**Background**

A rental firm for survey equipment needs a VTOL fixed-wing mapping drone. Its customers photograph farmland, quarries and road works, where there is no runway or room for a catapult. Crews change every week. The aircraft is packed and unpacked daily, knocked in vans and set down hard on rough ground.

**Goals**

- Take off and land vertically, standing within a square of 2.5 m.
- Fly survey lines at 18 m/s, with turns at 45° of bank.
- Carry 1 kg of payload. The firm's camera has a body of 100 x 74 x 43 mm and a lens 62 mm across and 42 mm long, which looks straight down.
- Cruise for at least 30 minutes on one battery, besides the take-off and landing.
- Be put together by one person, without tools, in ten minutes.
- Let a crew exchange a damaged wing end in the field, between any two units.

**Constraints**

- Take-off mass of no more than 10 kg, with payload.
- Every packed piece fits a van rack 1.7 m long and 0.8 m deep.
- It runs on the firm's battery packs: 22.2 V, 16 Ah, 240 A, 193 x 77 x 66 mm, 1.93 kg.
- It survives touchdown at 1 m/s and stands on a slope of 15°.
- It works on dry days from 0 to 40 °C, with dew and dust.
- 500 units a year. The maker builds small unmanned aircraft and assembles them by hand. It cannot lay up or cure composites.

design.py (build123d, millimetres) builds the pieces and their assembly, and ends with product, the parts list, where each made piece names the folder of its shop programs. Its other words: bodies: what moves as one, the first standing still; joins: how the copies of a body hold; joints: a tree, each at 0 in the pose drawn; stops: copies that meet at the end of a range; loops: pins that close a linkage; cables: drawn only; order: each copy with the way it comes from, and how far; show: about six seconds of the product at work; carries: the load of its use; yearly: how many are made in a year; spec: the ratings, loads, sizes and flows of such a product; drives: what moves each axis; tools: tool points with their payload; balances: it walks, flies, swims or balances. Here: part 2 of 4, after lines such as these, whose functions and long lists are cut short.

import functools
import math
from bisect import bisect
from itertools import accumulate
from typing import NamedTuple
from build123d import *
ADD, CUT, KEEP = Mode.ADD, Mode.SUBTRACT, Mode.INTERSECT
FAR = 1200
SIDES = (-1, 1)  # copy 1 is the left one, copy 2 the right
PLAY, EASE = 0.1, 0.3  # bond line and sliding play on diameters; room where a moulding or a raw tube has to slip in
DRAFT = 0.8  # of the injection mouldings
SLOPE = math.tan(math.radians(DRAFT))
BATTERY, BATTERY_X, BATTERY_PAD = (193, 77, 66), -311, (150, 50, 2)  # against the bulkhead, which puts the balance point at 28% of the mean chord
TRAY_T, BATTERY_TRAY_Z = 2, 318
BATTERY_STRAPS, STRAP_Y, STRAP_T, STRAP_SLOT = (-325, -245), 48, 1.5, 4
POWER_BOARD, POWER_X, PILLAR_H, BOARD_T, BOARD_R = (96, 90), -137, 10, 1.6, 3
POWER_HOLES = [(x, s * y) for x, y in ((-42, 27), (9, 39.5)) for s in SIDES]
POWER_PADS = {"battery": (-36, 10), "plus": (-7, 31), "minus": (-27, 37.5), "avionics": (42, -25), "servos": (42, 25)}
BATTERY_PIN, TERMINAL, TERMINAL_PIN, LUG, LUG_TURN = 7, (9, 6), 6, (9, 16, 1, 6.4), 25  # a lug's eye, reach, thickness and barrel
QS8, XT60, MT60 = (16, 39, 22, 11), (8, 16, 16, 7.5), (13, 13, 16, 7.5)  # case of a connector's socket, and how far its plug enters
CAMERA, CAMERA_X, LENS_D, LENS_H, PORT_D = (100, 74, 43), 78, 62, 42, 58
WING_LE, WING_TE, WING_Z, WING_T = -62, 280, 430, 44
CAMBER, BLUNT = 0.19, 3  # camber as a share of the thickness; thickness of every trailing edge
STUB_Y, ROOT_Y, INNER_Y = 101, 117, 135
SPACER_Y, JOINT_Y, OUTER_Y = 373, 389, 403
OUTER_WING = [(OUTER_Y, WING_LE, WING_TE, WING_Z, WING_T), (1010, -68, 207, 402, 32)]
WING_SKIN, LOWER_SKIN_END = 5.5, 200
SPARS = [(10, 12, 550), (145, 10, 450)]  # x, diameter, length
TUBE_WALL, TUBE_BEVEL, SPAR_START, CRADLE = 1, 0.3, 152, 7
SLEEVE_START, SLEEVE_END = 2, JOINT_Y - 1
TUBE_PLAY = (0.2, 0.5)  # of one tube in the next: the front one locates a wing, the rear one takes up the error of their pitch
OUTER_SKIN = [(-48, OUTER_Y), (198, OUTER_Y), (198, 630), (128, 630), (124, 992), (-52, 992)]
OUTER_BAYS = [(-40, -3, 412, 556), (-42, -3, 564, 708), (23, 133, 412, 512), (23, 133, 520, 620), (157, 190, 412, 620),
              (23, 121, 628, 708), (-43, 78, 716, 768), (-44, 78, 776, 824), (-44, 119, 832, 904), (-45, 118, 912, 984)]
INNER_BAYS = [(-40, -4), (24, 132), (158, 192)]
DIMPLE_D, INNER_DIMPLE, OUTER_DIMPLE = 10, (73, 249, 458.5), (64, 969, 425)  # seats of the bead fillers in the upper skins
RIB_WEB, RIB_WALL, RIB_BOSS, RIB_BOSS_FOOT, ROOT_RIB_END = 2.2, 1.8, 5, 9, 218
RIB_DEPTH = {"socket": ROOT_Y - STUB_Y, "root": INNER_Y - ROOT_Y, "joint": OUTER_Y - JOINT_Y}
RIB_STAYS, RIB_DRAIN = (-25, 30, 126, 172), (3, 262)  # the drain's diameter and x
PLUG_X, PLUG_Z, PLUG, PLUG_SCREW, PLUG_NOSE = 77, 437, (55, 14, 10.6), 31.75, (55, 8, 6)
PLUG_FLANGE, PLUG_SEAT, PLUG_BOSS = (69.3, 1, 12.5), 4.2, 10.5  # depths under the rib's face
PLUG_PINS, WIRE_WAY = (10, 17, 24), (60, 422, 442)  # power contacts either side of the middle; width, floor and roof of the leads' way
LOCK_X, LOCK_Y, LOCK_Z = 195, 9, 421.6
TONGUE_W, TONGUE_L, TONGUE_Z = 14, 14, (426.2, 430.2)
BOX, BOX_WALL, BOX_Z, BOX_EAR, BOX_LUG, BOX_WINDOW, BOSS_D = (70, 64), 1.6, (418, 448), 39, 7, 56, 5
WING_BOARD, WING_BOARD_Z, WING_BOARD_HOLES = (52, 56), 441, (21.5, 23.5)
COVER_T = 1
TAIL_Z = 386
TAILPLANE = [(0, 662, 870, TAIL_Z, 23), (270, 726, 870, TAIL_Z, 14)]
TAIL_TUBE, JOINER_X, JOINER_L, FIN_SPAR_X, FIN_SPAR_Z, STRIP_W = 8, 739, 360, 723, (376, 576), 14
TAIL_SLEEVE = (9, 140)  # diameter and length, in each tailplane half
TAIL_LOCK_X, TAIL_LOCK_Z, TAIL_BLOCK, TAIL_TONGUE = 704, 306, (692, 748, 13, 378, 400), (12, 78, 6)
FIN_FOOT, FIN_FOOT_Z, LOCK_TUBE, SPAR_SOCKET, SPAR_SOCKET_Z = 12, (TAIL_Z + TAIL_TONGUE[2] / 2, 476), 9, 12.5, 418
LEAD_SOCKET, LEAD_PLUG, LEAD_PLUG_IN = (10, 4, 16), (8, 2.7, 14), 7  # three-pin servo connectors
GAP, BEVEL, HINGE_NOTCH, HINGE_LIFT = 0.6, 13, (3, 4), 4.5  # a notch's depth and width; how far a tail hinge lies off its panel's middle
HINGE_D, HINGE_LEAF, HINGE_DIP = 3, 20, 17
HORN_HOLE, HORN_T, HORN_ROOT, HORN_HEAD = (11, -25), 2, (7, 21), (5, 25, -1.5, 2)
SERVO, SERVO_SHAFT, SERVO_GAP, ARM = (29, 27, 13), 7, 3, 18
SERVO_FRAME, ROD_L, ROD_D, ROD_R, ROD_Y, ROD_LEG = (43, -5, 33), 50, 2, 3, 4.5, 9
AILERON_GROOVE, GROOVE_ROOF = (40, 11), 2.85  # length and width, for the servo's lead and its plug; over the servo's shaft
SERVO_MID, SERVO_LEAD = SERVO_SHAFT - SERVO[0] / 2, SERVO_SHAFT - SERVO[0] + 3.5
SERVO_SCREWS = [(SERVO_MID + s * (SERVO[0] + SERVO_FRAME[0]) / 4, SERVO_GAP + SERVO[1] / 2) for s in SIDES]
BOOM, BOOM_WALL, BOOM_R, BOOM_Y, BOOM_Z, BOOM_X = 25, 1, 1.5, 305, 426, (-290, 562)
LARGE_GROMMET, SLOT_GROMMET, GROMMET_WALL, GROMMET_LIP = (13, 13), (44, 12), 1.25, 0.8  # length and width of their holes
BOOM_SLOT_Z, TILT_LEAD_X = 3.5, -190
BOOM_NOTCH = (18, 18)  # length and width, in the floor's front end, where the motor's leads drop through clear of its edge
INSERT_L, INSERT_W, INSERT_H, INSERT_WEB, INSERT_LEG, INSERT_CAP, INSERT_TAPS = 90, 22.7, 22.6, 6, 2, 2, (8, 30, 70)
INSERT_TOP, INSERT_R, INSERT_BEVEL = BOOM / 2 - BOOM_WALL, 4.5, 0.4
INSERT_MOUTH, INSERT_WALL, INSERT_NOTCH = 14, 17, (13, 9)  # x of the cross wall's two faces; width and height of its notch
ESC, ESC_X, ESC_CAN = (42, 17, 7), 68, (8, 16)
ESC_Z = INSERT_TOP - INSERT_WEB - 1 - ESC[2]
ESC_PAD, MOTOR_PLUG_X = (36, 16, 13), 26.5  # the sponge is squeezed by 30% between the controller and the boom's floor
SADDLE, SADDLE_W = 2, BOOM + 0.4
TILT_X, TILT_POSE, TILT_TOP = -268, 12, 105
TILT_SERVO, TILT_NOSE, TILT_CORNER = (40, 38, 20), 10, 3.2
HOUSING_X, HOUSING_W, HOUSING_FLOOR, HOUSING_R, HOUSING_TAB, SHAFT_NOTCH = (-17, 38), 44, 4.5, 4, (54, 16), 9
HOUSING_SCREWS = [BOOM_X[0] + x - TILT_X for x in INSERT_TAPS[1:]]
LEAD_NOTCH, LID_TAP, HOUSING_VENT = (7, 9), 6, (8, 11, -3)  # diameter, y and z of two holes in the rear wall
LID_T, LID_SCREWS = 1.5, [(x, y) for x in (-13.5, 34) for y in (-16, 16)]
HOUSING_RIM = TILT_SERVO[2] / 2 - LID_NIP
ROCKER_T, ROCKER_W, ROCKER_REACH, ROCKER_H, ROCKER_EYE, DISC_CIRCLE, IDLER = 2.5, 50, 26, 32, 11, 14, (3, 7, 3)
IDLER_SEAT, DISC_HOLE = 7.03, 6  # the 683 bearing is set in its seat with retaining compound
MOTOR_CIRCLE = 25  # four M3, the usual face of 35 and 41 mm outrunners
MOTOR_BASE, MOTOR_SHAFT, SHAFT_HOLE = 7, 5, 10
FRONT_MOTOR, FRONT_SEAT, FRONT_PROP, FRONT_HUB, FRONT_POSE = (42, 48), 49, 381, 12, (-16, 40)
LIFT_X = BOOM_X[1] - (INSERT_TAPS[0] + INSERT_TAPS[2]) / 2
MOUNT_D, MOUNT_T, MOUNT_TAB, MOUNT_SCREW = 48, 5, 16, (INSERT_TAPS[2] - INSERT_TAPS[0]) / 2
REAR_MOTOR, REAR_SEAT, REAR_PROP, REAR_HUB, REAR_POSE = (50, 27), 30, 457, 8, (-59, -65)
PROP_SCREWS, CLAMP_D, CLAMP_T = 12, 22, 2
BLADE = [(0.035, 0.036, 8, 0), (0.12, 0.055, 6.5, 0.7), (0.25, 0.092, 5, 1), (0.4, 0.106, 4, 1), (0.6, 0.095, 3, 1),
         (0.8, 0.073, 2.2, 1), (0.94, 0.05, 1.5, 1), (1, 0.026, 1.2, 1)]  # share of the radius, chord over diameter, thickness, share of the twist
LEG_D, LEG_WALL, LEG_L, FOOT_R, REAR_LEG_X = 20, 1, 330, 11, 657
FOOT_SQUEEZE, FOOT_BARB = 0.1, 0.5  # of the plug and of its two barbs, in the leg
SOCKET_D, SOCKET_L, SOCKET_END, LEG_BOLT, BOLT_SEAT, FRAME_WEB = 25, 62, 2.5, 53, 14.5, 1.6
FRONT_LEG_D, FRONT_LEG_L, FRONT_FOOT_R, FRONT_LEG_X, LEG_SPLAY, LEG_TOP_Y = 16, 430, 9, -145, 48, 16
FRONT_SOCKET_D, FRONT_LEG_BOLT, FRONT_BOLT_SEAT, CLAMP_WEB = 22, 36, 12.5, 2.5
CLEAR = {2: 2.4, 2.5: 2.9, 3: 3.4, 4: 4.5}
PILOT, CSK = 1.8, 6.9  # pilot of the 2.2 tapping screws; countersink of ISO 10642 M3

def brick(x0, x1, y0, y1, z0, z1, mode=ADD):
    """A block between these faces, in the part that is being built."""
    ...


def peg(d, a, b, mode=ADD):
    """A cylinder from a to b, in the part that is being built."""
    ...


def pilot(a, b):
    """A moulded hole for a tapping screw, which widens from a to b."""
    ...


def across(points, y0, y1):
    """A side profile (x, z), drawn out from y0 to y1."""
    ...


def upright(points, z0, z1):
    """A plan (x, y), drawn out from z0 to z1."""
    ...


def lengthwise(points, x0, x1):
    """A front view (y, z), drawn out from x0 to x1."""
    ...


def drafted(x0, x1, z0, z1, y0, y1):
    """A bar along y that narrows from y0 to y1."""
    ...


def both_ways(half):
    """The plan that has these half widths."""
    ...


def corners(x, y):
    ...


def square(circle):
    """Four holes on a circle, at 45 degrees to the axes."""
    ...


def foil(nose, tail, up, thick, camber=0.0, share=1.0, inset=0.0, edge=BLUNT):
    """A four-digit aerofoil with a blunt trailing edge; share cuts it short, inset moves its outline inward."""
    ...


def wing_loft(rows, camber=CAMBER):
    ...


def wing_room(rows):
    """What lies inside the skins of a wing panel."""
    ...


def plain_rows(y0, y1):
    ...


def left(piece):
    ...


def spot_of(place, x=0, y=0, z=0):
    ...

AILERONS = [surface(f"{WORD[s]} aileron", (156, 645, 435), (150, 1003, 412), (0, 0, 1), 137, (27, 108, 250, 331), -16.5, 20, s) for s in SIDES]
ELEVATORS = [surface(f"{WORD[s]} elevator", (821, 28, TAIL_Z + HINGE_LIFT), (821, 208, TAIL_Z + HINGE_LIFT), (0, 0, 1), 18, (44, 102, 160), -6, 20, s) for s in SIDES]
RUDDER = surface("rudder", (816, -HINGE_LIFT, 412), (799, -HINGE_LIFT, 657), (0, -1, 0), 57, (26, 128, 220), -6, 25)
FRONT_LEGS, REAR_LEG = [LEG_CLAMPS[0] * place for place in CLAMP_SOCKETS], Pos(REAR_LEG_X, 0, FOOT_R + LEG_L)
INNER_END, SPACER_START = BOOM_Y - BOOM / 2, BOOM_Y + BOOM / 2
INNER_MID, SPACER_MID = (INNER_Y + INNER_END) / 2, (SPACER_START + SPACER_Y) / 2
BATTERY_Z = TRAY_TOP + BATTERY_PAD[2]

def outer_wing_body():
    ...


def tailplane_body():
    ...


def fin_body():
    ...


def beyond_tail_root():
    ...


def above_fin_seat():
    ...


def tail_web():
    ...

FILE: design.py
def make_tail_frame():
    """It carries the rear leg, the tailplane's joiner and the fin's spar. The lock screw draws the fin's foot onto the tongues, and these onto the slot's floor"""
    x0, x1, half, z0, z1 = TAIL_BLOCK
    width, floor, roof, wall = TAIL_TONGUE[0] / 2 + EASE, TAIL_Z - TAIL_TONGUE[2] / 2, FIN_FOOT_Z[0] + EASE, 2.5
    with BuildPart() as frame:
        add(across(tail_web(), -FRAME_WEB, FRAME_WEB))
        brick(x0, x1, -FRAME_WEB, FRAME_WEB, z0, z1)
        peg(SPAR_SOCKET, (FIN_SPAR_X, 0, FIN_SPAR_Z[0] - 3), (FIN_SPAR_X, 0, SPAR_SOCKET_Z))
        peg(TAIL_TUBE + 2 * PLAY, (FIN_SPAR_X, 0, FIN_SPAR_Z[0] - 0.5), (FIN_SPAR_X, 0, SPAR_SOCKET_Z), CUT)
        peg(SPAR_SOCKET, (JOINER_X, -half, TAIL_Z), (JOINER_X, half, TAIL_Z))
        peg(TAIL_TUBE + 2 * PLAY, (JOINER_X, -half, TAIL_Z), (JOINER_X, half, TAIL_Z), CUT)
        with Locations((TAIL_LOCK_X, 0, 0)):
            peg(LOCK_TUBE, (0, 0, TAIL_LOCK_Z), (0, 0, floor))
            brick(-width - wall, width + wall, -half, half, z0, roof + wall)
            brick(-width - wall, width + wall, -width - wall, width + wall, z0, z1)
            brick(-width, width, -half, half, floor, roof, CUT)
            brick(-width, width, -width, width, floor, z1, CUT)
            peg(CLEAR[4], (0, 0, TAIL_LOCK_Z), (0, 0, floor), CUT)
        with Locations(REAR_LEG):
            peg(SOCKET_D, (0, 0, -SOCKET_L), (0, 0, SOCKET_END))
            peg(8, (0, -BOLT_SEAT, -LEG_BOLT), (0, BOLT_SEAT, -LEG_BOLT))
            peg(LEG_D + EASE, (0, 0, -SOCKET_L), (0, 0, 0), CUT)
            peg(CLEAR[3], (0, -BOLT_SEAT, -LEG_BOLT), (0, BOLT_SEAT, -LEG_BOLT), CUT)
        mouths = ((LEG_D + EASE, REAR_LEG.position.Z - SOCKET_L), (TAIL_TUBE + 2 * PLAY, SPAR_SOCKET_Z))
        chamfer([e for e in frame.edges().filter_by(GeomType.CIRCLE) for d, z in mouths if abs(e.radius - d / 2) + abs(e.arc_center.Z - z) < 0.01], 0.8)
    return frame.part


def leg(d, length, bolt):
    with BuildPart() as part:
        with BuildSketch():
            Circle(d / 2)
            Circle(d / 2 - LEG_WALL, mode=CUT)
        extrude(amount=-length)
        peg(CLEAR[3], (0, -d, -bolt), (0, d, -bolt), CUT)
    return part.part


def make_leg():
    return leg(LEG_D, LEG_L, LEG_BOLT)


def make_front_leg():
    return leg(FRONT_LEG_D, FRONT_LEG_L, FRONT_LEG_BOLT)


def foot(d, r):
    """A domed plug for a tube of this diameter."""
    plug, barb = (d / 2 - LEG_WALL + squeeze for squeeze in (FOOT_SQUEEZE, FOOT_BARB))
    with BuildPart() as part:
        with BuildSketch(Plane.XZ):
            with BuildLine():
                Polyline((0, -r), (0, 14), (plug - 1, 14), (barb, 9), (plug, 9), (barb, 4), (plug, 4), (plug, 0), (r, 0))
                RadiusArc((r, 0), (0, -r), r)
            make_face()
        revolve(axis=Axis.Z)
    return part.part


def make_foot():
    return foot(LEG_D, FOOT_R)


def make_front_foot():
    return foot(FRONT_LEG_D, FRONT_FOOT_R)


# ---------------------------------------------------------------- control surfaces

def bevel(way, z0=-60, z1=60):
    """The side profile of all that lies aft of one flank of the V gap: way -1 is the fixed flank, 1 the moving one."""
    slope = math.tan(math.radians(BEVEL))
    flank = [(way * (GAP / 2 + abs(z) * slope), z) for z in sorted({z0, 0, z1})]
    return [*flank, (200, z1), (200, z0)]


def hinge_notches(s, way):
    """Room for the hinges' knuckles."""
    depth, width = HINGE_NOTCH
    with BuildPart() as notches:
        for y in s.hinges:
            brick(0, way * depth, y - width / 2, y + width / 2, -40, 40)
    return s.frame * notches.part


def hinge_leg(way):
    """From the knuckle, z points along the fixed leg (way -1) or the moving one."""
    return Rot(0, way * (90 + HINGE_DIP), 0)


def hinge_holes(s, way):
    """Drilled after moulding, each along the z of its place."""
    return [s.frame * Pos(0, y, 0) * hinge_leg(way) for y in s.hinges]


def drilled(blank, s, way):
    with BuildPart() as part:
        add(blank)
        with Locations(hinge_holes(s, way)):
            peg(HINGE_D + PLAY, (0, 0, 0), (0, 0, HINGE_LEAF + 1), CUT)
    return part.part


def surface_cutout(s, inner=GAP, z1=60):
    """The notch in the fixed panel; inner is how far it runs on past the surface's inner end."""
    return s.frame * across(bevel(-1, z1=z1), s.span[0] - inner, s.span[1] + GAP)


def servo_pocket(s, lead, width):
    """For the servo's frame, with a groove toward the root for the lead and its plug."""
    length, y0, y1 = SERVO_FRAME
    with BuildPart() as pocket:
        brick(SERVO_MID - length / 2 - PLAY, SERVO_MID + length / 2 + PLAY, y0 - PLAY, y1 + PLAY, -40, SERVO[2] / 2)
        brick(SERVO_LEAD - width / 2, SERVO_LEAD + width / 2, y0 - lead, y0, -40, GROOVE_ROOF)
    return s.shaft * pocket.part


def horn_seat(s):
    x0, x1, z0, _ = HORN_HEAD
    with BuildPart() as seat:
        brick(x0 - 0.2, x1 + 0.2, -5.2, 5.2, z0 - 0.1, 40)
    return s.frame * seat.part


def moving_surface(s, body):
    """As it leaves the mould."""
    with BuildPart() as part:
        add(body)
        add(s.frame * across(bevel(1), *s.span), mode=KEEP)
        add(hinge_notches(s, 1), mode=CUT)
        add(horn_seat(s), mode=CUT)
        with Locations(s.frame):
            brick(HORN_ROOT[0] - PLAY, HORN_ROOT[1] + PLAY, -HORN_T / 2 - PLAY / 2, HORN_T / 2 + PLAY / 2, -40, 40, CUT)
    return part.part


def aileron_blank():
    return moving_surface(AILERONS[1], wing_loft(OUTER_WING))


@functools.cache
def make_right_aileron():
    return drilled(aileron_blank(), AILERONS[1], 1)


def make_left_aileron():
    return left(make_right_aileron())


def elevator_blank():
    return moving_surface(ELEVATORS[1], wing_loft(TAILPLANE, 0))


@functools.cache
def make_right_elevator():
    return drilled(elevator_blank(), ELEVATORS[1], 1)


def make_left_elevator():
    return left(make_right_elevator())


def rudder_blank():
    return moving_surface(RUDDER, fin_body())


def make_rudder():
    return drilled(rudder_blank(), RUDDER, 1)


def hinge_leaf(way, cheeks):
    """A round leg, whose barbs are left off, and its share of the knuckle"""
    with BuildPart() as leaf:
        with Locations(hinge_leg(way)):
            peg(HINGE_D, (0, 0, 2.2), (0, 0, HINGE_LEAF))
            for y0, y1 in cheeks:
                peg(HINGE_D, (0, y0, 0), (0, y1, 0))
                brick(-0.8, 0.8, y0, y1, 0, 2.5)
        if way < 0:
            peg(1, (0, -1, 0), (0, 1, 0))
        else:
            peg(1.1, (0, -1, 0), (0, 1, 0), CUT)
    return leaf.part


def make_fixed_hinge_leaf():
    return hinge_leaf(-1, [(s * 0.55, s * 1.25) for s in SIDES])


def make_moving_hinge_leaf():
    return hinge_leaf(1, [(-0.45, 0.45)])


def make_horn():
    """A blade that is pushed through the surface until its head lies in the outer skin."""
    x0, x1, z0, z1 = HORN_HEAD
    (front, rear), (hole_x, hole_z) = HORN_ROOT, HORN_HOLE
    with BuildPart() as horn:
        with BuildSketch(Plane.XZ):
            with Locations(((x0 + x1) / 2, (z0 + z1) / 2)):
                Rectangle(x1 - x0, z1 - z0)
        extrude(amount=5, both=True, taper=1)
        add(upright(both_ways([(x0, 2.5), (x0 + 3, 5.2), (x0 + 8, 5.2), (x1, 2)]), z0 - 1, z1 + 1), mode=KEEP)
        with BuildSketch(Plane.XZ) as blade:
            Polygon((front, z0 + 1), (front, hole_z - 4), (hole_x + 3, hole_z - 4), (rear, -12), (rear, z0 + 1), align=None)
            fillet(blade.vertices().group_by(Axis.Y)[0], 2.5)
            with Locations(HORN_HOLE):
                Circle(ROD_D / 2 + PLAY, mode=CUT)
        extrude(amount=HORN_T / 2, both=True)
    return horn.part


def make_pushrod():
    with BuildPart() as rod:
        with BuildLine() as path:
            FilletPolyline((0, ROD_Y - ROD_LEG, 0), (0, ROD_Y, 0), (ROD_L, ROD_Y, 0), (ROD_L, ROD_Y - ROD_LEG, 0), radius=ROD_R)
        with BuildSketch(Plane((0, ROD_Y - ROD_LEG, 0), z_dir=(0, 1, 0))):
            Circle(ROD_D / 2)
        sweep(path=path.wire())
    return rod.part


def make_rod_keeper():
    with BuildPart() as keeper:
        peg(6.5, (0, -HORN_T / 2 - 0.8, 0), (0, -HORN_T / 2 - 0.2, 0))
        peg(ROD_D, (0, -5, 0), (0, 0, 0), CUT)
    return keeper.part


def make_servo_case():
    length, depth, thick = SERVO
    with BuildPart() as case:
        brick(SERVO_SHAFT - length, SERVO_SHAFT, SERVO_GAP, SERVO_GAP + depth, -thick / 2, thick / 2)
        fillet(case.edges().filter_by(Axis.Y), 1.5)
        peg(5.1, (0, SERVO_GAP, 0), (0, SERVO_GAP + 8, 0), CUT)
    return case.part


def make_servo_arm():
    with BuildPart() as arm:
        with BuildSketch(Plane.XZ):
            Circle(4)
            with Locations((0, -ARM / 2)):
                SlotCenterToCenter(ARM, 5.4, rotation=90)
            with Locations((0, -ARM)):
                Circle(ROD_D / 2 + PLAY, mode=CUT)
        extrude(amount=HORN_T / 2, both=True)
        peg(5, (0, 0, 0), (0, SERVO_GAP + 8, 0))
        peg(7.5, (0, 0, 0), (0, SERVO_GAP - 0.1, 0))
    return arm.part


def make_servo_frame():
    """A double-walled U that is the same either way up, so that it serves both sides."""
    length, _, back = SERVO_FRAME
    bay, front, wall = SERVO[0] + 2 * PLAY, SERVO_GAP - 1.7, 1.7
    screw_y = SERVO_SCREWS[0][1]
    with BuildPart() as frame:
        with BuildSketch():
            with Locations((SERVO_MID, front)):
                Rectangle(length, back - front, align=(Align.CENTER, Align.MIN))
                Rectangle(bay - 3.2, wall, align=(Align.CENTER, Align.MIN), mode=CUT)
            with Locations((SERVO_MID, screw_y)):
                Rectangle(bay, SERVO[1] + 2 * PLAY, mode=CUT)
            for y0, y1 in ((front + wall, screw_y - 2.3), (screw_y + 2.3, back - wall)):
                with Locations([(x, (y0 + y1) / 2) for x, _ in SERVO_SCREWS]):
                    Rectangle((length - bay) / 2 - 2 * wall, y1 - y0, mode=CUT)
        extrude(amount=SERVO[2] / 2, both=True, taper=DRAFT)
        for x, y in SERVO_SCREWS:
            add([pilot((x, y, 0), (x, y, s * SERVO[2] / 2)) for s in SIDES], mode=CUT)
    return frame.part


def make_servo_cover():
    length, y0, y1 = SERVO_FRAME
    with BuildPart() as cover:
        with BuildSketch():
            with Locations((SERVO_MID, (y0 + y1) / 2)):
                RectangleRounded(length, y1 - y0, 2)
            SlotOverall(22, 4, mode=CUT)
            with Locations(SERVO_SCREWS):
                Circle(CLEAR[2] / 2, mode=CUT)
        extrude(amount=COVER_T / 2, both=True)
    return cover.part


# ---------------------------------------------------------------- wing

def rib_way(kind):
    """Each rib's web lies on y = 0; a socket rib opens inboard, the others outboard."""
    return -1 if kind == "socket" else 1


def rib_loft(y0, inset0, y1, inset1, end):
    share = (end - WING_LE) / (WING_TE - WING_LE)
    return Solid.make_loft([foil((WING_LE, y, WING_Z), (WING_TE, y, WING_Z), (0, 0, 1), WING_T, CAMBER * WING_T, share, inset) for y, inset in ((y0, inset0), (y1, inset1))])


def plug_recess(way, wall=0.0):
    """The connector's flange and screw heads lie sunk in the rib's face, where a driver reaches them."""
    x, z = (size / 2 + EASE + wall for size in PLUG_FLANGE[::2])
    return drafted(PLUG_X - x, PLUG_X + x, PLUG_Z - z, PLUG_Z + z, 0, way * (PLUG_SEAT + wall))


def rib_bores(kind):
    """x, bore in the web, how much longer that is along the chord, and bore in the boss.
    A socket rib's boss holds a cross tube, and its web guides the sleeves: the front one in a hole, the rear one in a slot."""
    bores = []
    for (x, d, _), play in zip(SPARS, TUBE_PLAY):
        held = d + 2 * TUBE_WALL * ("joint", "root", "socket").index(kind) + PLAY
        guide = (d + 2 * TUBE_WALL + TUBE_PLAY[0], play - TUBE_PLAY[0]) if kind == "socket" else (held, 0)
        bores.append((x, *guide, held))
    return bores


def rib_outside(kind):
    rim = rib_way(kind) * RIB_DEPTH[kind]
    with BuildPart() as outside:
        add(rib_loft(0, abs(rim) * SLOPE, rim, 0, ROOT_RIB_END if kind == "root" else WING_TE))
        add(plug_recess(rib_way(kind)), mode=CUT)
        if kind == "socket":
            add(drafted(LOCK_X - TONGUE_W / 2, LOCK_X + TONGUE_W / 2, LOCK_Z - 0.1, TONGUE_Z[0], rim, 0))
            for x, bore, *_ in rib_bores(kind):  # lead-ins
                add(Solid.make_cone(bore / 2 + 1, bore / 2 - 0.2, 1.2, Plane((x, 0, WING_Z), z_dir=(0, -1, 0))), mode=CUT)
        else:
            add(drafted(LOCK_X - TONGUE_W / 2, LOCK_X + TONGUE_W / 2, *TONGUE_Z, 0, -TONGUE_L))
    return outside.part


def rib_hollow(kind):
    way, depth = rib_way(kind), RIB_DEPTH[kind]
    floor, boss, rim = way * RIB_WEB, way * (RIB_WEB + RIB_BOSS), way * depth
    with BuildPart() as hollow:
        add(rib_loft(floor, RIB_WALL + (depth - RIB_WEB) * SLOPE, rim, RIB_WALL, ROOT_RIB_END if kind == "root" else WING_TE - 6))
        for x in RIB_STAYS:
            add(drafted(x - 0.75, x + 0.75, WING_Z - WING_T, WING_Z + WING_T, 0, way * (depth - 6)), mode=CUT)
        for x, *_, d in rib_bores(kind):
            peg(d + 3, (x, 0, WING_Z), (x, boss, WING_Z), CUT)
        if kind == "root":  # the rear boss stands on the lower wall
            add(drafted(SPARS[1][0] - RIB_BOSS_FOOT / 2, SPARS[1][0] + RIB_BOSS_FOOT / 2, WING_Z - WING_T, WING_Z, 0, boss), mode=CUT)
        add(plug_recess(way, RIB_WALL), mode=CUT)
        for s in SIDES:
            peg(5.5, (PLUG_X + s * PLUG_SCREW, 0, PLUG_Z), (PLUG_X + s * PLUG_SCREW, way * PLUG_BOSS, PLUG_Z), CUT)
        if kind == "socket":
            add(drafted(LOCK_X - TONGUE_W / 2, LOCK_X + TONGUE_W / 2, LOCK_Z - 4, TONGUE_Z[0] - 0.1, 0, rim), mode=CUT)
            brick(LOCK_X - TONGUE_W / 2 - 0.2, LOCK_X + TONGUE_W / 2 + 0.2, 0, floor, TONGUE_Z[0] - 0.1, TONGUE_Z[1] + 0.2)
        for x, in_web, longer, in_boss in rib_bores(kind):
            with BuildSketch(Plane.XZ), Locations((x, WING_Z)):
                SlotCenterToCenter(longer, in_web) if longer else Circle(in_web / 2)
            extrude(amount=-floor)
            peg(in_boss, (x, floor, WING_Z), (x, boss, WING_Z))
        for s in SIDES:
            peg(PILOT, (PLUG_X + s * PLUG_SCREW, way * PLUG_SEAT, PLUG_Z), (PLUG_X + s * PLUG_SCREW, way * PLUG_BOSS, PLUG_Z))
        x, z = PLUG[0] / 2 + 0.2, PLUG[2] / 2 + 0.2
        brick(PLUG_X - x, PLUG_X + x, way * PLUG_SEAT, way * (PLUG_SEAT + RIB_WALL), PLUG_Z - z, PLUG_Z + z)
    return hollow.part


def rib_holes(kind):
    """Drilled upward: diameter, x, y, from, to. A socket rib has the seat of its brass insert, which runs on through its top;
    the others have the hole for the thumb screw in their tongue, and a joint rib has a drain in its trailing end."""
    if kind == "socket":
        return [(4, LOCK_X, -LOCK_Y, LOCK_Z - 1, WING_Z + WING_T / 2)]
    drain = [(*RIB_DRAIN, RIB_DEPTH[kind] / 2, WING_Z - 5, WING_Z + 8)] if kind == "joint" else []
    return [(CLEAR[3], LOCK_X, -LOCK_Y, TONGUE_Z[0] - 1, TONGUE_Z[1] + 1), *drain]


@functools.cache
def rib(kind):
    with BuildPart() as part:
        add(rib_outside(kind))
        add(rib_hollow(kind), mode=CUT)
        for d, x, y, z0, z1 in rib_holes(kind):
            peg(d, (x, y, z0), (x, y, z1), CUT)
    return part.part


def make_right_socket_rib():
    return rib("socket")


def make_left_socket_rib():
    return left(rib("socket"))


def make_right_root_rib():
    return rib("root")


def make_left_root_rib():
    return left(rib("root"))


def make_right_joint_rib():
    return rib("joint")


def make_left_joint_rib():
    return left(rib("joint"))


def connector(male, depth):
    """The ribs' faces lie on y = 0, its flange and leads toward +y. The shell is a trapezium, so that it is keyed; the socket's nose has a lead-in."""
    (span, thick, high), (wide, tall, long) = PLUG_FLANGE, PLUG_NOSE
    face = PLUG_SEAT - thick

    def shell(grown):
        x, z = wide / 2 + grown, tall / 2 + grown
        with BuildSketch(Plane.XZ.offset(-face)) as plan:
            Polygon((1.4 - x, -z), (x - 1.4, -z), (x, z), (-x, z), align=None)
            fillet(plan.vertices(), 2.4 + grown)
        return plan.sketch

    with BuildPart() as body:
        brick(-PLUG[0] / 2, PLUG[0] / 2, face, depth, -PLUG[2] / 2, PLUG[2] / 2)
        brick(-span / 2, span / 2, face, PLUG_SEAT, -high / 2, high / 2)
        for s in SIDES:
            peg(3, (s * PLUG_SCREW, 0, 0), (s * PLUG_SCREW, PLUG_SEAT, 0), CUT)
        extrude(shell(0.6 * male), long, dir=(0, -1, 0))
        if male:
            extrude(shell(0.2), long, dir=(0, -1, 0), mode=CUT)
        else:
            chamfer(body.edges().group_by(Axis.Y)[0], 0.6)
    return body.part


def make_wing_plug():
    return connector(True, PLUG[1])


def make_wing_socket():
    return connector(False, PLUG[1])


def make_joint_plug():
    return connector(True, PLUG_BOSS)


def make_joint_socket():
    return connector(False, PLUG_BOSS)


def bays(plans):
    with BuildPart() as part:
        with BuildSketch(Plane.XY.offset(WING_Z - 60)):
            for x0, x1, y0, y1 in plans:
                with Locations(((x0 + x1) / 2, (y0 + y1) / 2)):
                    RectangleRounded(x1 - x0, y1 - y0, 6)
        extrude(amount=120)
    return part.part


def dimple(x, y, z):
    return Solid.make_cylinder(DIMPLE_D / 2, 10, Plane((x, y, z)))


def centre_panel(half, tail=0.0, pad=None):
    """A parallel panel from y = -half to half, before it is split into its two skins; tail lengthens it behind the root rib."""
    with BuildPart() as room:
        add(wing_room(plain_rows(-half, half)))
        add(bays([(x0, x1, 7 - half, half - 7) for x0, x1 in INNER_BAYS]), mode=KEEP)
        if pad:
            add(pad, mode=CUT)
    with BuildPart() as panel:
        add(wing_loft(plain_rows(-half - tail, half)))
        brick(-FAR, ROOT_RIB_END + 0.2, -FAR, -half, 0, FAR, CUT)
        add(room.part, mode=CUT)
        for x, d, _ in SPARS:
            peg(d + 2 * TUBE_WALL + PLAY, (x, -half, WING_Z), (x, half, WING_Z), CUT)
        brick(PLUG_X - WIRE_WAY[0] / 2, PLUG_X + WIRE_WAY[0] / 2, -half, half, *WIRE_WAY[1:], CUT)
    return panel.part


def box_pocket(height):
    """From the wiring box's top: downward its pocket, upward the pad that it is bonded to."""
    with BuildPart() as pocket:
        with BuildSketch(Plane((PLUG_X, 0, BOX_Z[1]))):
            RectangleRounded(2 * BOX_EAR + 8 + 2 * PLAY, BOX[1] + 2 * PLAY, 3)
        extrude(amount=height)
    return pocket.part


@functools.cache
def inner_panel():
    x, y, z = INNER_DIMPLE
    with BuildPart() as panel:
        add(centre_panel(INNER_END - INNER_MID, INNER_Y - ROOT_Y, box_pocket(20)))
        add(box_pocket(-50), mode=CUT)
        add(dimple(x, y - INNER_MID, z), mode=CUT)
    return panel.part


@functools.cache
def spacer_panel():
    return centre_panel(SPACER_Y - SPACER_MID)


def skin(panel, mode):
    """The upper skin with the trailing edge (mode CUT), or the lower one (KEEP)."""
    with BuildPart() as part:
        add(panel)
        brick(-FAR, LOWER_SKIN_END, -FAR, FAR, 0, WING_Z, mode)
    return part.part


def make_right_inner_panel():
    return skin(inner_panel(), CUT)


def make_left_inner_panel():
    return left(make_right_inner_panel())


def make_inner_skin():
    return skin(inner_panel(), KEEP)


def make_spacer_panel():
    return skin(spacer_panel(), CUT)


def make_spacer_skin():
    return skin(spacer_panel(), KEEP)


def chord_z(y):
    (y0, *_, z0, _), (y1, *_, z1, _) = OUTER_WING
    return z0 + (z1 - z0) * (y - y0) / (y1 - y0)


def outer_skin_room():
    """All that lies under the outer panel's chord, within the plan of its lower skin, and that skin's ribs, which rise to cradle the spars."""
    with BuildPart() as room:
        add(upright(OUTER_SKIN, 300, 500))
        add(lengthwise([(ROOT_Y, 0), (FAR, 0), (FAR, chord_z(FAR)), (ROOT_Y, chord_z(ROOT_Y))], -FAR, FAR), mode=KEEP)
        for x, d, length in SPARS:
            brick(x - d / 2 - CRADLE, x + d / 2 + CRADLE, OUTER_Y, SPAR_START + length + CRADLE - 1, WING_Z - 30, WING_Z)
    return room.part


@functools.cache
def outer_panel():
    s = AILERONS[1]
    lead = spot_of(s.shaft, SERVO_LEAD, 2 - AILERON_GROOVE[0])
    with BuildPart() as room:
        add(wing_room(OUTER_WING))
        add(bays(OUTER_BAYS), mode=KEEP)
    with BuildPart() as panel:
        add(outer_wing_body())
        add(room.part, mode=CUT)
        for x, d, length in SPARS:
            peg(d + PLAY, (x, JOINT_Y, WING_Z), (x, SPAR_START + length + 1, WING_Z), CUT)
        add(lengthwise([(JOINT_Y, WING_Z - 2), (lead.Y, chord_z(lead.Y) - 2), (lead.Y, chord_z(lead.Y) + 9), (JOINT_Y, PLUG_Z + 5)], PLUG_X - 5, lead.X + 4), mode=CUT)
        add(surface_cutout(s), mode=CUT)
        add(hinge_notches(s, -1), mode=CUT)
        add(servo_pocket(s, *AILERON_GROOVE), mode=CUT)
        add(dimple(*OUTER_DIMPLE), mode=CUT)
    return panel.part


def outer_panel_blank():
    with BuildPart() as panel:
        add(outer_panel())
        add(outer_skin_room(), mode=CUT)
    return panel.part


@functools.cache
def make_right_outer_panel():
    return drilled(outer_panel_blank(), AILERONS[1], -1)


def make_left_outer_panel():
    return left(make_right_outer_panel())


@functools.cache
def make_right_outer_skin():
    with BuildPart() as part:
        add(outer_panel())
        add(outer_skin_room(), mode=KEEP)
    return part.part


def make_left_outer_skin():
    return left(make_right_outer_skin())


def tube(d, length, bore=None):
    """Along y, about its middle; its ends are bevelled inside and out."""
    with BuildPart() as part:
        with BuildSketch(Plane.XZ):
            Circle(d / 2)
            Circle((bore or d - 2 * TUBE_WALL) / 2, mode=CUT)
        extrude(amount=length / 2, both=True)
        chamfer(part.edges().filter_by(GeomType.CIRCLE), min(TUBE_BEVEL, (d - (bore or 0)) / 6))
    return part.part


def sleeve(k):
    """It takes the outer wing's spar, and runs on into the fuselage as the centre section's own spar."""
    d = SPARS[k][1]
    return tube(d + 2 * TUBE_WALL, SLEEVE_END - SLEEVE_START, d + TUBE_PLAY[k])


def cross_tube(k):
    d = SPARS[k][1] + 2 * TUBE_WALL
    return tube(d + 2 * TUBE_WALL, 2 * (ROOT_Y - RIB_WEB - EASE), d + TUBE_PLAY[k])


def make_front_spar():
    return tube(*SPARS[0][1:])


def make_rear_spar():
    return tube(*SPARS[1][1:])


def make_front_sleeve():
    return sleeve(0)


def make_rear_sleeve():
    return sleeve(1)


def make_front_cross_tube():
    return cross_tube(0)


def make_rear_cross_tube():
    return cross_tube(1)


def box_window():
    """Through both long walls, for the leads."""
    half, e = BOX_WINDOW / 2, (WING_BOARD_Z - BOX_Z[0]) * SLOPE
    return across([(-half, BOX_Z[0]), (half, BOX_Z[0]), (half - e, WING_BOARD_Z), (e - half, WING_BOARD_Z)], -BOX[1] / 2 - 2, BOX[1] / 2 + 2)


def make_wiring_box():
    (length, width), (z0, z1) = BOX, BOX_Z
    with BuildPart() as box:
        with BuildSketch(Plane.XY.offset(z0)):
            RectangleRounded(length, width, 3.5)
        extrude(amount=z1 - z0, taper=DRAFT)
        with BuildSketch(Plane.XY.offset(z0)):
            Rectangle(2 * BOX_EAR, 2)
            with GridLocations(2 * BOX_EAR, 0, 2, 1):
                Circle(BOSS_D / 2)
        extrude(amount=BOX_LUG, taper=DRAFT)
        with BuildSketch(Plane.XY.offset(z0)):
            RectangleRounded(length - 2 * BOX_WALL, width - 2 * BOX_WALL, 3.5 - BOX_WALL)
        extrude(amount=z1 - z0 - BOX_WALL, taper=DRAFT, mode=CUT)
        add(box_window(), mode=CUT)
        for x, y in corners(*WING_BOARD_HOLES):
            with Locations((x, y, WING_BOARD_Z + BOARD_T)):
                Cone(BOSS_D / 2, BOSS_D / 2 + 0.1, z1 - WING_BOARD_Z - BOARD_T - 1, align=None)
            add(pilot((x, y, z1), (x, y, WING_BOARD_Z + BOARD_T)), mode=CUT)
        for s in SIDES:
            add(pilot((s * BOX_EAR, 0, z0 + BOX_LUG), (s * BOX_EAR, 0, z0)), mode=CUT)
    return box.part


def make_wiring_cover():
    with BuildPart() as cover:
        with BuildSketch():
            RectangleRounded(2 * BOX_EAR + 8, BOX[1], 3)
            with GridLocations(2 * BOX_EAR, 0, 2, 1):
                Circle(CLEAR[2] / 2, mode=CUT)
        extrude(amount=COVER_T)
    return cover.part


def board(size, *holes):
    with BuildPart() as part:
        with BuildSketch():
            RectangleRounded(*size, BOARD_R)
            for d, places in holes:
                with Locations(places):
                    Circle(d / 2, mode=CUT)
        extrude(amount=BOARD_T)
    return part.part


def make_wing_board():
    return board(WING_BOARD, (2.7, corners(*WING_BOARD_HOLES)))


def power_pads(*names):
    return [(x, s * y) for x, y in (POWER_PADS[name] for name in names) for s in SIDES]


def make_power_board():
    return board(POWER_BOARD, (3.2, POWER_HOLES), (BATTERY_PIN + 0.2, power_pads("battery")), (TERMINAL_PIN + 0.2, power_pads("plus", "minus")))


# ---------------------------------------------------------------- tail

def tail_strip_room():
    with BuildPart() as room:
        brick(JOINER_X - STRIP_W / 2, JOINER_X + STRIP_W / 2, 0, JOINER_L / 2 + 3, 0, TAIL_Z - (TAIL_SLEEVE[0] + PLAY) / 2)
    return room.part


def tailplane_blank():
    s, r = ELEVATORS[1], (TAIL_SLEEVE[0] + PLAY) / 2
    width, length, thick = TAIL_TONGUE
    with BuildPart() as panel:
        add(tailplane_body())
        add(beyond_tail_root(), mode=KEEP)
        add(surface_cutout(s, 40), mode=CUT)
        add(hinge_notches(s, -1), mode=CUT)
        add(servo_pocket(s, 20, LEAD_PLUG[0] + 4 * PLAY), mode=CUT)
        peg(2 * r, (JOINER_X, 0, TAIL_Z), (JOINER_X, JOINER_L / 2 + 1, TAIL_Z), CUT)
        brick(JOINER_X - r, JOINER_X + r, 0, JOINER_L / 2 + 1, 0, TAIL_Z, CUT)
        add(tail_strip_room(), mode=CUT)
        brick(TAIL_LOCK_X - width / 2 - PLAY, TAIL_LOCK_X + width / 2 + PLAY, 0, length + PLAY, 0, TAIL_Z + thick / 2, CUT)
    return panel.part


@functools.cache
def make_right_tailplane():
    return drilled(tailplane_blank(), ELEVATORS[1], -1)


def make_left_tailplane():
    return left(make_right_tailplane())


def make_right_tail_strip():
    with BuildPart() as strip:
        add(wing_loft(TAILPLANE, 0))
        add(beyond_tail_root(), mode=KEEP)
        add(tail_strip_room(), mode=KEEP)
    return strip.part


def make_left_tail_strip():
    return left(make_right_tail_strip())


def make_tail_tongue():
    """The two tongues lap over each other in the tail frame, where the lock screw pins and clamps both."""
    width, length, thick = TAIL_TONGUE
    lap = TAIL_BLOCK[2]
    with BuildPart() as tongue:
        brick(-width / 2, width / 2, 1 - lap, length, -thick / 2, thick / 2)
        brick(-width, width, -lap, lap, 0, thick, CUT)
        chamfer(tongue.edges().group_by(Axis.Y)[0], 0.9)
        peg(CLEAR[4], (0, 0, -thick), (0, 0, thick), CUT)
    return tongue.part

def fin_strip_room():
    x0, x1 = TAIL_LOCK_X - 9, FIN_SPAR_X + STRIP_W / 2
    outline = [(x0, 400), (x1, 400), (x1, FIN_SPAR_Z[1] + 3), (x1 - STRIP_W, FIN_SPAR_Z[1] + 3), (x1 - STRIP_W, FIN_FOOT_Z[1] + 12), (x0, FIN_FOOT_Z[1] + 3)]
    return across(outline, (TAIL_TUBE + PLAY) / 2, 40)


def fin_blank():
    r = (TAIL_TUBE + PLAY) / 2
    with BuildPart() as fin:
        add(fin_body())
        add(above_fin_seat(), mode=KEEP)
        add(surface_cutout(RUDDER, 40), mode=CUT)
        add(hinge_notches(RUDDER, -1), mode=CUT)
        add(servo_pocket(RUDDER, 60, LEAD_PLUG[0] + 1), mode=CUT)
        peg(2 * r, (FIN_SPAR_X, 0, 400), (FIN_SPAR_X, 0, FIN_SPAR_Z[1] + 1), CUT)
        brick(FIN_SPAR_X - r, FIN_SPAR_X + r, 0, 40, 400, FIN_SPAR_Z[1] + 1, CUT)
        brick(TAIL_LOCK_X - FIN_FOOT / 2 - PLAY, TAIL_LOCK_X + FIN_FOOT / 2 + PLAY, -TAIL_TUBE / 2, 40, 400, FIN_FOOT_Z[1], CUT)
        add(fin_strip_room(), mode=CUT)
    return fin.part


def make_fin():
    return drilled(fin_blank(), RUDDER, -1)


def make_fin_strip():
    with BuildPart() as strip:
        add(fin_body())
        add(above_fin_seat(), mode=KEEP)
        add(fin_strip_room(), mode=KEEP)
    return strip.part


def make_fin_foot():
    half = FIN_FOOT / 2
    with BuildPart() as part:
        brick(-half, half, -TAIL_TUBE / 2, TAIL_TUBE / 2, 0, FIN_FOOT_Z[1] - FIN_FOOT_Z[0])
        brick(-half, half, -half, half, 0, 16)
        chamfer(part.edges().group_by(Axis.Z)[0], 0.8)
        peg(5, (0, 0, 0), (0, 0, 9), CUT)
    return part.part


def make_tail_joiner():
    return tube(TAIL_TUBE, JOINER_L)


def make_tail_sleeve():
    return tube(*TAIL_SLEEVE, TAIL_TUBE + PLAY)


def make_fin_spar():
    return tube(TAIL_TUBE, FIN_SPAR_Z[1] - FIN_SPAR_Z[0])


# ---------------------------------------------------------------- booms and rotors

def make_boom():
    """Roll-wrapped carbon tube, which its maker cuts, drills and slots. The slots pass the plugs of controllers and servos."""
    screws = [*(TILT_X + x for x in HOUSING_SCREWS), LIFT_X - MOUNT_SCREW, LIFT_X + MOUNT_SCREW]
    with BuildPart() as boom:
        with BuildSketch(Plane.YZ.offset(BOOM_X[0])):
            RectangleRounded(BOOM, BOOM, BOOM_R)
            RectangleRounded(BOOM - 2 * BOOM_WALL, BOOM - 2 * BOOM_WALL, BOOM_R - BOOM_WALL, mode=CUT)
        extrude(amount=BOOM_X[1] - BOOM_X[0])
        with BuildSketch(Plane.XZ):
            for x, d, _ in SPARS:
                with Locations((x, WING_Z - BOOM_Z)):
                    Circle((d + PLAY) / 2 + TUBE_WALL)
            with Locations((PLUG_X, BOOM_SLOT_Z)):
                SlotOverall(*SLOT_GROMMET)
        extrude(amount=BOOM, both=True, mode=CUT)
        for d, x in (*((CLEAR[3], x) for x in screws), (LARGE_GROMMET[0], TILT_LEAD_X)):
            peg(d, (x, 0, 0), (x, 0, BOOM), CUT)
        with BuildSketch():
            with Locations((BOOM_X[0], 0)):
                SlotOverall(2 * BOOM_NOTCH[0], BOOM_NOTCH[1])
        extrude(amount=-BOOM, mode=CUT)
    return boom.part


def grommet(length, width):
    """In a wall of the boom, about its middle."""
    def plan(grown):
        with BuildSketch() as outline:
            if length > width:
                SlotOverall(length + 2 * grown, width + 2 * grown)
            else:
                Circle(width / 2 + grown)
        return outline.sketch

    with BuildPart() as part:
        extrude(plan(1), BOOM_WALL / 2 + GROMMET_LIP, both=True)
        extrude(plan(2), BOOM_WALL / 2, both=True, mode=CUT)
        extrude(plan(0), BOOM_WALL / 2, both=True)
        extrude(plan(-GROMMET_WALL), BOOM, both=True, mode=CUT)
    return part.part


def make_slot_grommet():
    return grommet(*SLOT_GROMMET)


def make_large_grommet():
    return grommet(*LARGE_GROMMET)


def insert_plan():
    with BuildSketch() as plan:
        with Locations((-INSERT_CAP, 0)):
            Rectangle(INSERT_L + INSERT_CAP, INSERT_W, align=(Align.MIN, Align.CENTER))
        chamfer(plan.vertices().group_by(Axis.X)[-1], 0.8)
    return plan.sketch


def insert_channel():
    """Open toward the boom's middle; beyond the cross wall, a mouth in which the motor's leads flex."""
    with BuildSketch() as plan:
        with Locations((INSERT_WALL, 0)):
            RectangleRounded(INSERT_L + 10, INSERT_W - 2 * INSERT_LEG, INSERT_R, align=(Align.MIN, Align.CENTER))
        with Locations((INSERT_MOUTH, 0)):
            RectangleRounded(INSERT_MOUTH + 10, INSERT_NOTCH[0], INSERT_R, align=(Align.MAX, Align.CENTER))
    return plan.sketch


def make_boom_insert():
    """Closes the boom's end, takes the screws of the housing or mount, and cools the speed controller. Its lip stops it at the boom's top wall."""
    bottom, shoulder = INSERT_TOP - INSERT_H, INSERT_TOP - INSERT_BEVEL
    with BuildPart() as insert:
        extrude(Pos(0, 0, bottom) * insert_plan(), INSERT_H + BOOM_WALL)
        brick(0, INSERT_L, -BOOM, BOOM, INSERT_TOP, BOOM, CUT)
        for s in SIDES:
            add(lengthwise([(s * INSERT_W / 2, shoulder), (s * INSERT_W / 2, shoulder + 3), (s * (INSERT_W / 2 - 3), shoulder + 3)], -INSERT_CAP, INSERT_L), mode=CUT)
        extrude(Pos(0, 0, bottom) * insert_channel(), INSERT_H - INSERT_WEB, mode=CUT)
        brick(-INSERT_CAP, INSERT_WALL + INSERT_R, -INSERT_NOTCH[0] / 2, INSERT_NOTCH[0] / 2, bottom, bottom + INSERT_NOTCH[1], CUT)
        for x in INSERT_TAPS:
            peg(3, (x, 0, 0), (x, 0, INSERT_TOP), CUT)
    return insert.part


def block(size, r=2):
    """A bought unit in a plain case, standing on z = 0."""
    with BuildPart() as case:
        with BuildSketch():
            RectangleRounded(*size[:2], r)
        extrude(amount=size[2])
    return case.part


def make_speed_controller():
    """With its two input capacitors, which take its ripple current."""
    d, length = ESC_CAN
    with BuildPart() as controller:
        add(block(ESC))
        for s in SIDES:
            peg(d, (ESC[0] / 2 - 2, s * (d / 2 + 0.2), ESC[2] - d / 2 - 0.2), (ESC[0] / 2 + length, s * (d / 2 + 0.2), ESC[2] - d / 2 - 0.2))
    return controller.part


def make_controller_pad():
    """Drawn as it is squeezed."""
    return block((*ESC_PAD[:2], ESC_Z + INSERT_TOP + EASE), 1)


def make_thermal_pad():
    return block((ESC[0] - 4, ESC[1] - 1, 1), 1)


def housing_plan():
    x0, x1 = HOUSING_X
    with BuildSketch() as plan:
        with Locations(((x0 + x1) / 2, 0)):
            RectangleRounded(x1 - x0, HOUSING_W, HOUSING_R)
    return plan.sketch


def housing_foot():
    with BuildSketch() as plan:
        add(housing_plan())
        SlotCenterToCenter(2 * HOUSING_TAB[0] - HOUSING_TAB[1], HOUSING_TAB[1])
        Rectangle(2 * HOUSING_TAB[0], HOUSING_W, align=(Align.MAX, Align.CENTER), mode=CUT)
        add(housing_plan())
        fillet([v for v in plan.vertices() if abs(v.X - HOUSING_X[1]) < 0.01 and abs(v.Y) < HOUSING_TAB[1] / 2 + 0.01], 5.5)
    return plan.sketch


def servo_bed(play):
    length, width, _ = TILT_SERVO
    with BuildSketch() as plan:
        with Locations((length / 2 - TILT_NOSE, 0)):
            RectangleRounded(length + 2 * play, width + 2 * play, TILT_CORNER + play)
    return plan.sketch


def make_tilt_housing():
    """About the tilt axis. It straddles the boom, and the lid clamps the servo in its bed."""
    half = TILT_SERVO[2] / 2
    base = -half - HOUSING_FLOOR - SADDLE
    with BuildPart() as housing:
        extrude(Pos(0, 0, base) * housing_foot(), SADDLE + HOUSING_FLOOR)
        extrude(Pos(0, 0, -half) * housing_plan(), half + HOUSING_RIM)
        extrude(servo_bed(PLAY), half, both=True, mode=CUT)
        brick(-FAR, FAR, -SADDLE_W / 2, SADDLE_W / 2, base, base + SADDLE, CUT)
        brick(-SHAFT_NOTCH / 2, SHAFT_NOTCH / 2, -HOUSING_W, HOUSING_W, -SHAFT_NOTCH / 2, half, CUT)
        brick(0, HOUSING_X[1], -LEAD_NOTCH[0] / 2, LEAD_NOTCH[0] / 2, half - LEAD_NOTCH[1], half, CUT)
        d, y, z = HOUSING_VENT
        for s in SIDES:
            peg(d, (HOUSING_X[1], s * y, z), (0, s * y, z), CUT)
        with Locations((HOUSING_SCREWS[0], 0, -half)):
            CounterSinkHole(CLEAR[3] / 2, CSK / 2, depth=10, counter_sink_angle=90)
        peg(CLEAR[3], (HOUSING_SCREWS[1], 0, base), (HOUSING_SCREWS[1], 0, 0), CUT)
        for x, y in LID_SCREWS:
            peg(2, (x, y, HOUSING_RIM - LID_TAP), (x, y, HOUSING_RIM), CUT)
            peg(1.6, (x, y, HOUSING_RIM - LID_TAP - 2), (x, y, HOUSING_RIM), CUT)
    return housing.part


def make_tilt_lid():
    with BuildPart() as lid:
        with BuildSketch():
            add(housing_plan())
            with Locations(LID_SCREWS):
                Circle(CLEAR[2] / 2, mode=CUT)
        extrude(amount=LID_T)
    return lid.part


def make_tilt_servo_case():
    """Dual-shaft servo of standard size: the output toward -y, the idler boss toward +y."""
    side = TILT_SERVO[1] / 2
    with BuildPart() as case:
        extrude(servo_bed(0), TILT_SERVO[2] / 2, both=True)
        peg(8, (0, 0, 0), (0, ROCKER_W / 2 - 1, 0))
        peg(4.3, (0, 0, 0), (0, ROCKER_W / 2, 0))
        peg(3, (0, side - 2, 0), (0, ROCKER_W / 2, 0), CUT)
        peg(6.05, (0, -side, 0), (0, 12 - side, 0), CUT)
    return case.part


def make_tilt_servo_output():
    face = -ROCKER_W / 2
    with BuildPart() as output:
        peg(20, (0, face, 0), (0, face + 2.5, 0))
        peg(8, (0, face, 0), (0, -TILT_SERVO[1] / 2 - 0.1, 0))
        peg(6, (0, face, 0), (0, 12 - TILT_SERVO[1] / 2, 0))
        for x, z in square(DISC_CIRCLE):
            peg(2.5, (x, face, z), (x, face + 2.5, z), CUT)
    return output.part


def rocker_arm():
    """One arm, flat, with the tilt axis at the origin and its bend beginning at y = ROCKER_REACH - ROCKER_T."""
    bend, half = ROCKER_REACH - ROCKER_T, ROCKER_H / 2
    knee = bend - 8
    turn = math.atan2(knee, half) - math.acos(ROCKER_EYE / math.hypot(knee, half))
    touch = (ROCKER_EYE * math.cos(turn), ROCKER_EYE * math.sin(turn))
    with BuildSketch() as arm:
        Circle(ROCKER_EYE)
        Polygon(*[touch, (half, knee), (half, bend), (-half, bend), (-half, knee), (-touch[0], touch[1])], align=None)
    return arm.sketch


def make_rocker():
    """About the tilt axis, with z toward the motor."""
    inner, bend = ROCKER_W / 2, ROCKER_REACH - ROCKER_T
    with BuildPart() as rocker:
        with BuildSketch(Plane.YZ):
            RectangleRounded(ROCKER_W + 2 * ROCKER_T, 2 * (ROCKER_REACH + ROCKER_T), 2 * ROCKER_T)
            RectangleRounded(ROCKER_W, 2 * ROCKER_REACH, ROCKER_T, mode=CUT)
        extrude(amount=ROCKER_H / 2, both=True)
        brick(-FAR, FAR, -FAR, FAR, -FAR, bend, CUT)
        for y in (inner, -inner - ROCKER_T):
            extrude(Plane.XZ.offset(y) * rocker_arm(), ROCKER_T, dir=(0, -1, 0))
        peg(IDLER_SEAT, (0, inner, 0), (0, inner + ROCKER_T, 0), CUT)
        peg(DISC_HOLE, (0, -inner, 0), (0, -inner - ROCKER_T, 0), CUT)
        for x, z in square(DISC_CIRCLE):
            peg(CLEAR[2.5], (x, -inner, z), (x, -inner - ROCKER_T, z), CUT)
        for x, y in square(MOTOR_CIRCLE):
            peg(CLEAR[3], (x, y, bend), (x, y, ROCKER_REACH + ROCKER_T), CUT)
        peg(SHAFT_HOLE, (0, 0, bend), (0, 0, ROCKER_REACH + ROCKER_T), CUT)
    return rocker.part


def ring(outer, bore, height):
    with BuildPart() as part:
        with BuildSketch():
            Circle(outer / 2)
            Circle(bore / 2, mode=CUT)
        extrude(amount=height)
    return part.part


def make_idler_inner_ring():
    return ring(4.3, IDLER[0], IDLER[2])


def make_idler_outer_ring():
    return ring(IDLER[1], 4.5, IDLER[2])


def make_idler_shim():
    return ring(4.3, 3.1, 0.5)


def mount_plan():
    with BuildSketch() as plan:
        Circle(MOUNT_D / 2)
        SlotCenterToCenter(2 * MOUNT_SCREW, MOUNT_TAB)
        fillet([v for v in plan.vertices() if abs(math.hypot(v.X, v.Y) - MOUNT_D / 2) < 0.01 and abs(v.Y) > 1], 5.5)
    return plan.sketch


def make_motor_mount():
    """It straddles the boom, whose top is z = 0."""
    with BuildPart() as mount:
        extrude(Pos(0, 0, -SADDLE) * mount_plan(), SADDLE + MOUNT_T)
        brick(-FAR, FAR, -SADDLE_W / 2, SADDLE_W / 2, -SADDLE, 0, CUT)
        peg(SHAFT_HOLE, (0, 0, 0), (0, 0, MOUNT_T), CUT)
        for s in SIDES:
            peg(CLEAR[3], (s * MOUNT_SCREW, 0, 0), (s * MOUNT_SCREW, 0, MOUNT_T), CUT)
        with Locations([Pos(x, y) * Rot(180, 0, 0) for x, y in square(MOTOR_CIRCLE)]):
            CounterSinkHole(CLEAR[3] / 2, CSK / 2, depth=10, counter_sink_angle=90)
    return mount.part


def stator(size):
    """Base, bearing tube and twelve wound teeth of an outrunner."""
    d, height = size
    with BuildPart() as part:
        peg(d - 2, (0, 0, 0), (0, 0, MOTOR_BASE))
        chamfer(part.edges().group_by(Axis.Z)[0], 2)
        peg(13, (0, 0, 0), (0, 0, height - 4.1))
        with BuildSketch(Plane.XY.offset(MOTOR_BASE + 1.5)):
            Circle(d / 2 - 3.5)
            with PolarLocations(d / 2 - 6, 12):
                Rectangle(8, 1.6, mode=CUT)
        extrude(amount=height - MOTOR_BASE - 7.5)
        peg(MOTOR_SHAFT + 0.05, (0, 0, 0), (0, 0, height), CUT)
        for x, y in square(MOTOR_CIRCLE):
            peg(3, (x, y, 0), (x, y, MOTOR_BASE - 1), CUT)
    return part.part


def bell(size, seat):
    d, height = size
    with BuildPart() as part:
        peg(d, (0, 0, MOTOR_BASE + 0.6), (0, 0, height))
        chamfer(part.edges().group_by(Axis.Z)[-1], 1.5)
        peg(d - 6, (0, 0, MOTOR_BASE), (0, 0, height - 4), CUT)
        with BuildSketch(Plane.XY.offset(height)):
            with PolarLocations(d / 4 + 3.5, 6):
                Circle(2.5)
        extrude(amount=-4, mode=CUT)
        peg(MOTOR_SHAFT, (0, 0, 0.5), (0, 0, height))
        peg(19, (0, 0, height), (0, 0, seat))
    return part.part


def make_front_stator():
    return stator(FRONT_MOTOR)


def make_front_bell():
    """With its knurled M6 propeller adapter."""
    with BuildPart() as part:
        add(bell(FRONT_MOTOR, FRONT_SEAT))
        peg(6, (0, 0, FRONT_SEAT), (0, 0, FRONT_SEAT + FRONT_HUB + 11))
    return part.part


def make_rear_stator():
    return stator(REAR_MOTOR)


def make_rear_bell():
    """With a 4 mm pilot and two M3 at 12 mm, the usual seat of carbon lift propellers."""
    with BuildPart() as part:
        add(bell(REAR_MOTOR, REAR_SEAT))
        peg(4, (0, 0, REAR_SEAT), (0, 0, REAR_SEAT + 5))
        for s in SIDES:
            peg(3, (s * PROP_SCREWS / 2, 0, REAR_SEAT - 6.8), (s * PROP_SCREWS / 2, 0, REAR_SEAT), CUT)
    return part.part


@functools.cache
def propeller(d, pitch, hub, holes):
    """Two blades along x; it turns anticlockwise about z."""
    sections = []
    for share, chord, thick, twist in BLADE:
        r = share * d / 2
        angle = twist * min(math.atan(pitch / (2 * math.pi * r)), 0.5)
        ahead, up = Vector(0, math.cos(angle), math.sin(angle)), Vector(0, -math.sin(angle), math.cos(angle))
        middle = Vector(r, 0, hub / 2)
        sections.append(foil(middle + ahead * 0.45 * chord * d, middle - ahead * 0.55 * chord * d, up, thick * 0.8, edge=0.6))
    blade = Solid.make_loft(sections)
    with BuildPart() as part:
        peg(25, (0, 0, 0), (0, 0, hub))
        with PolarLocations(0, 2):
            add(blade)
        for x, bore in holes:
            peg(bore, (x, 0, 0), (x, 0, hub), CUT)
    return part.part


def make_right_front_propeller():
    return propeller(FRONT_PROP, 254, FRONT_HUB, ((0, 6.05),))


def make_left_front_propeller():
    return left(make_right_front_propeller())


def make_left_rear_propeller():
    return propeller(REAR_PROP, 140, REAR_HUB, ((0, 4.05), (-PROP_SCREWS / 2, 3.2), (PROP_SCREWS / 2, 3.2)))


def make_right_rear_propeller():
    return left(make_left_rear_propeller())


def make_propeller_clamp():
    with BuildPart() as clamp:
        with BuildSketch():
            Circle(CLAMP_D / 2)
            Circle(2, mode=CUT)
            with GridLocations(PROP_SCREWS, 0, 2, 1):
                Circle(CLEAR[3] / 2, mode=CUT)
        extrude(amount=CLAMP_T)
    return clamp.part


# ---------------------------------------------------------------- bought equipment

def make_battery():
    return block(BATTERY, 4)


def make_battery_pad():
    return block(BATTERY_PAD, 5)


def strap(width, low, high, height):
    """Round something that stands on a tray, and through the tray's slots; low and high are half widths."""
    with BuildPart() as part:
        with BuildSketch(Plane.YZ):
            inside = Polygon((-low, 0), (low, 0), (low, TRAY_T), (high, height), (-high, height), (-low, TRAY_T), align=None)
            offset(amount=STRAP_T)
            add(inside, mode=CUT)
        extrude(amount=width / 2, both=True)
    return part.part


def make_battery_strap():
    return strap(20, STRAP_Y - STRAP_SLOT / 2, BATTERY[1] / 2, BATTERY_Z + BATTERY[2] - BATTERY_TRAY_Z)


def make_camera_strap():
    return strap(12, CAMERA[1] / 2, CAMERA[1] / 2, CAMERA[2] + TRAY_T)


def power_nose(size):
    """What a power plug sinks into its socket, from z = 0 down: two corners are cut off as a key."""
    x, y = (side / 2 - 1 for side in size[:2])
    with BuildPart() as nose:
        add(upright([(-x, -y), (x, -y), (x, y - 2), (x - 2, y), (2 - x, y), (-x, y - 2)], -size[3], 0))
    return nose.part


def power_socket(size):
    with BuildPart() as socket:
        add(block(size[:3], 1))
        add(Pos(0, 0, size[2]) * power_nose(size), mode=CUT)
    return socket.part


def power_plug(size, grip):
    """Its shoulder lies on z = 0."""
    with BuildPart() as plug:
        add(power_nose(size))
        chamfer(plug.edges().group_by(Axis.Z)[0], 0.6)
        add(block((*size[:2], grip), 1))
    return plug.part


def make_battery_socket():
    with BuildPart() as socket:
        add(power_socket(QS8))
        for s in SIDES:
            peg(BATTERY_PIN, (0, s * POWER_PADS["battery"][1], -BOARD_T - 2), (0, s * POWER_PADS["battery"][1], 0))
    return socket.part


def make_battery_plug():
    return power_plug(QS8, QS8[2])


def make_controller_socket():
    return power_socket(XT60)


def make_controller_plug():
    return power_plug(XT60, XT60[2] - XT60[3])


def make_motor_socket():
    return power_socket(MT60)


def make_motor_plug():
    return power_plug(MT60, MT60[2] - MT60[3])


def make_terminal_bush():
    with BuildPart() as bush:
        peg(TERMINAL[0], (0, 0, 0), (0, 0, TERMINAL[1]))
        peg(TERMINAL_PIN, (0, 0, -BOARD_T - 0.4), (0, 0, 0))
        peg(4, (0, 0, -BOARD_T - 0.4), (0, 0, TERMINAL[1]), CUT)
    return bush.part


def make_cable_lug():
    eye, reach, thick, barrel = LUG
    with BuildPart() as lug:
        peg(eye, (0, 0, 0), (0, 0, thick))
        brick(0, reach / 2 + 2, -2, 2, 0, thick)
        peg(barrel, (reach / 2, 0, barrel / 2 - 0.4), (reach, 0, barrel / 2 - 0.4))
        peg(4.3, (0, 0, 0), (0, 0, thick), CUT)
    return lug.part


def make_tail_socket():
    with BuildPart() as socket:
        add(block(LEAD_SOCKET, 0.5))
        add(Pos(0, 0, LEAD_SOCKET[2] - LEAD_PLUG_IN) * block(LEAD_PLUG, 0.6), mode=CUT)
        chamfer(socket.faces().sort_by(Axis.Z)[-1].inner_wires()[0].edges(), 0.25)
    return socket.part


def make_tail_plug():
    with BuildPart() as plug:
        add(block(LEAD_PLUG, 0.6))
        chamfer(plug.edges().group_by(Axis.Z)[0], 0.5)
    return plug.part


def make_camera():
    with BuildPart() as camera:
        add(block(CAMERA, 4))
        peg(LENS_D, (0, 0, 0), (0, 0, -LENS_H))
        peg(LENS_D - 18, (0, 0, 3 - LENS_H), (0, 0, -LENS_H), CUT)
    return camera.part
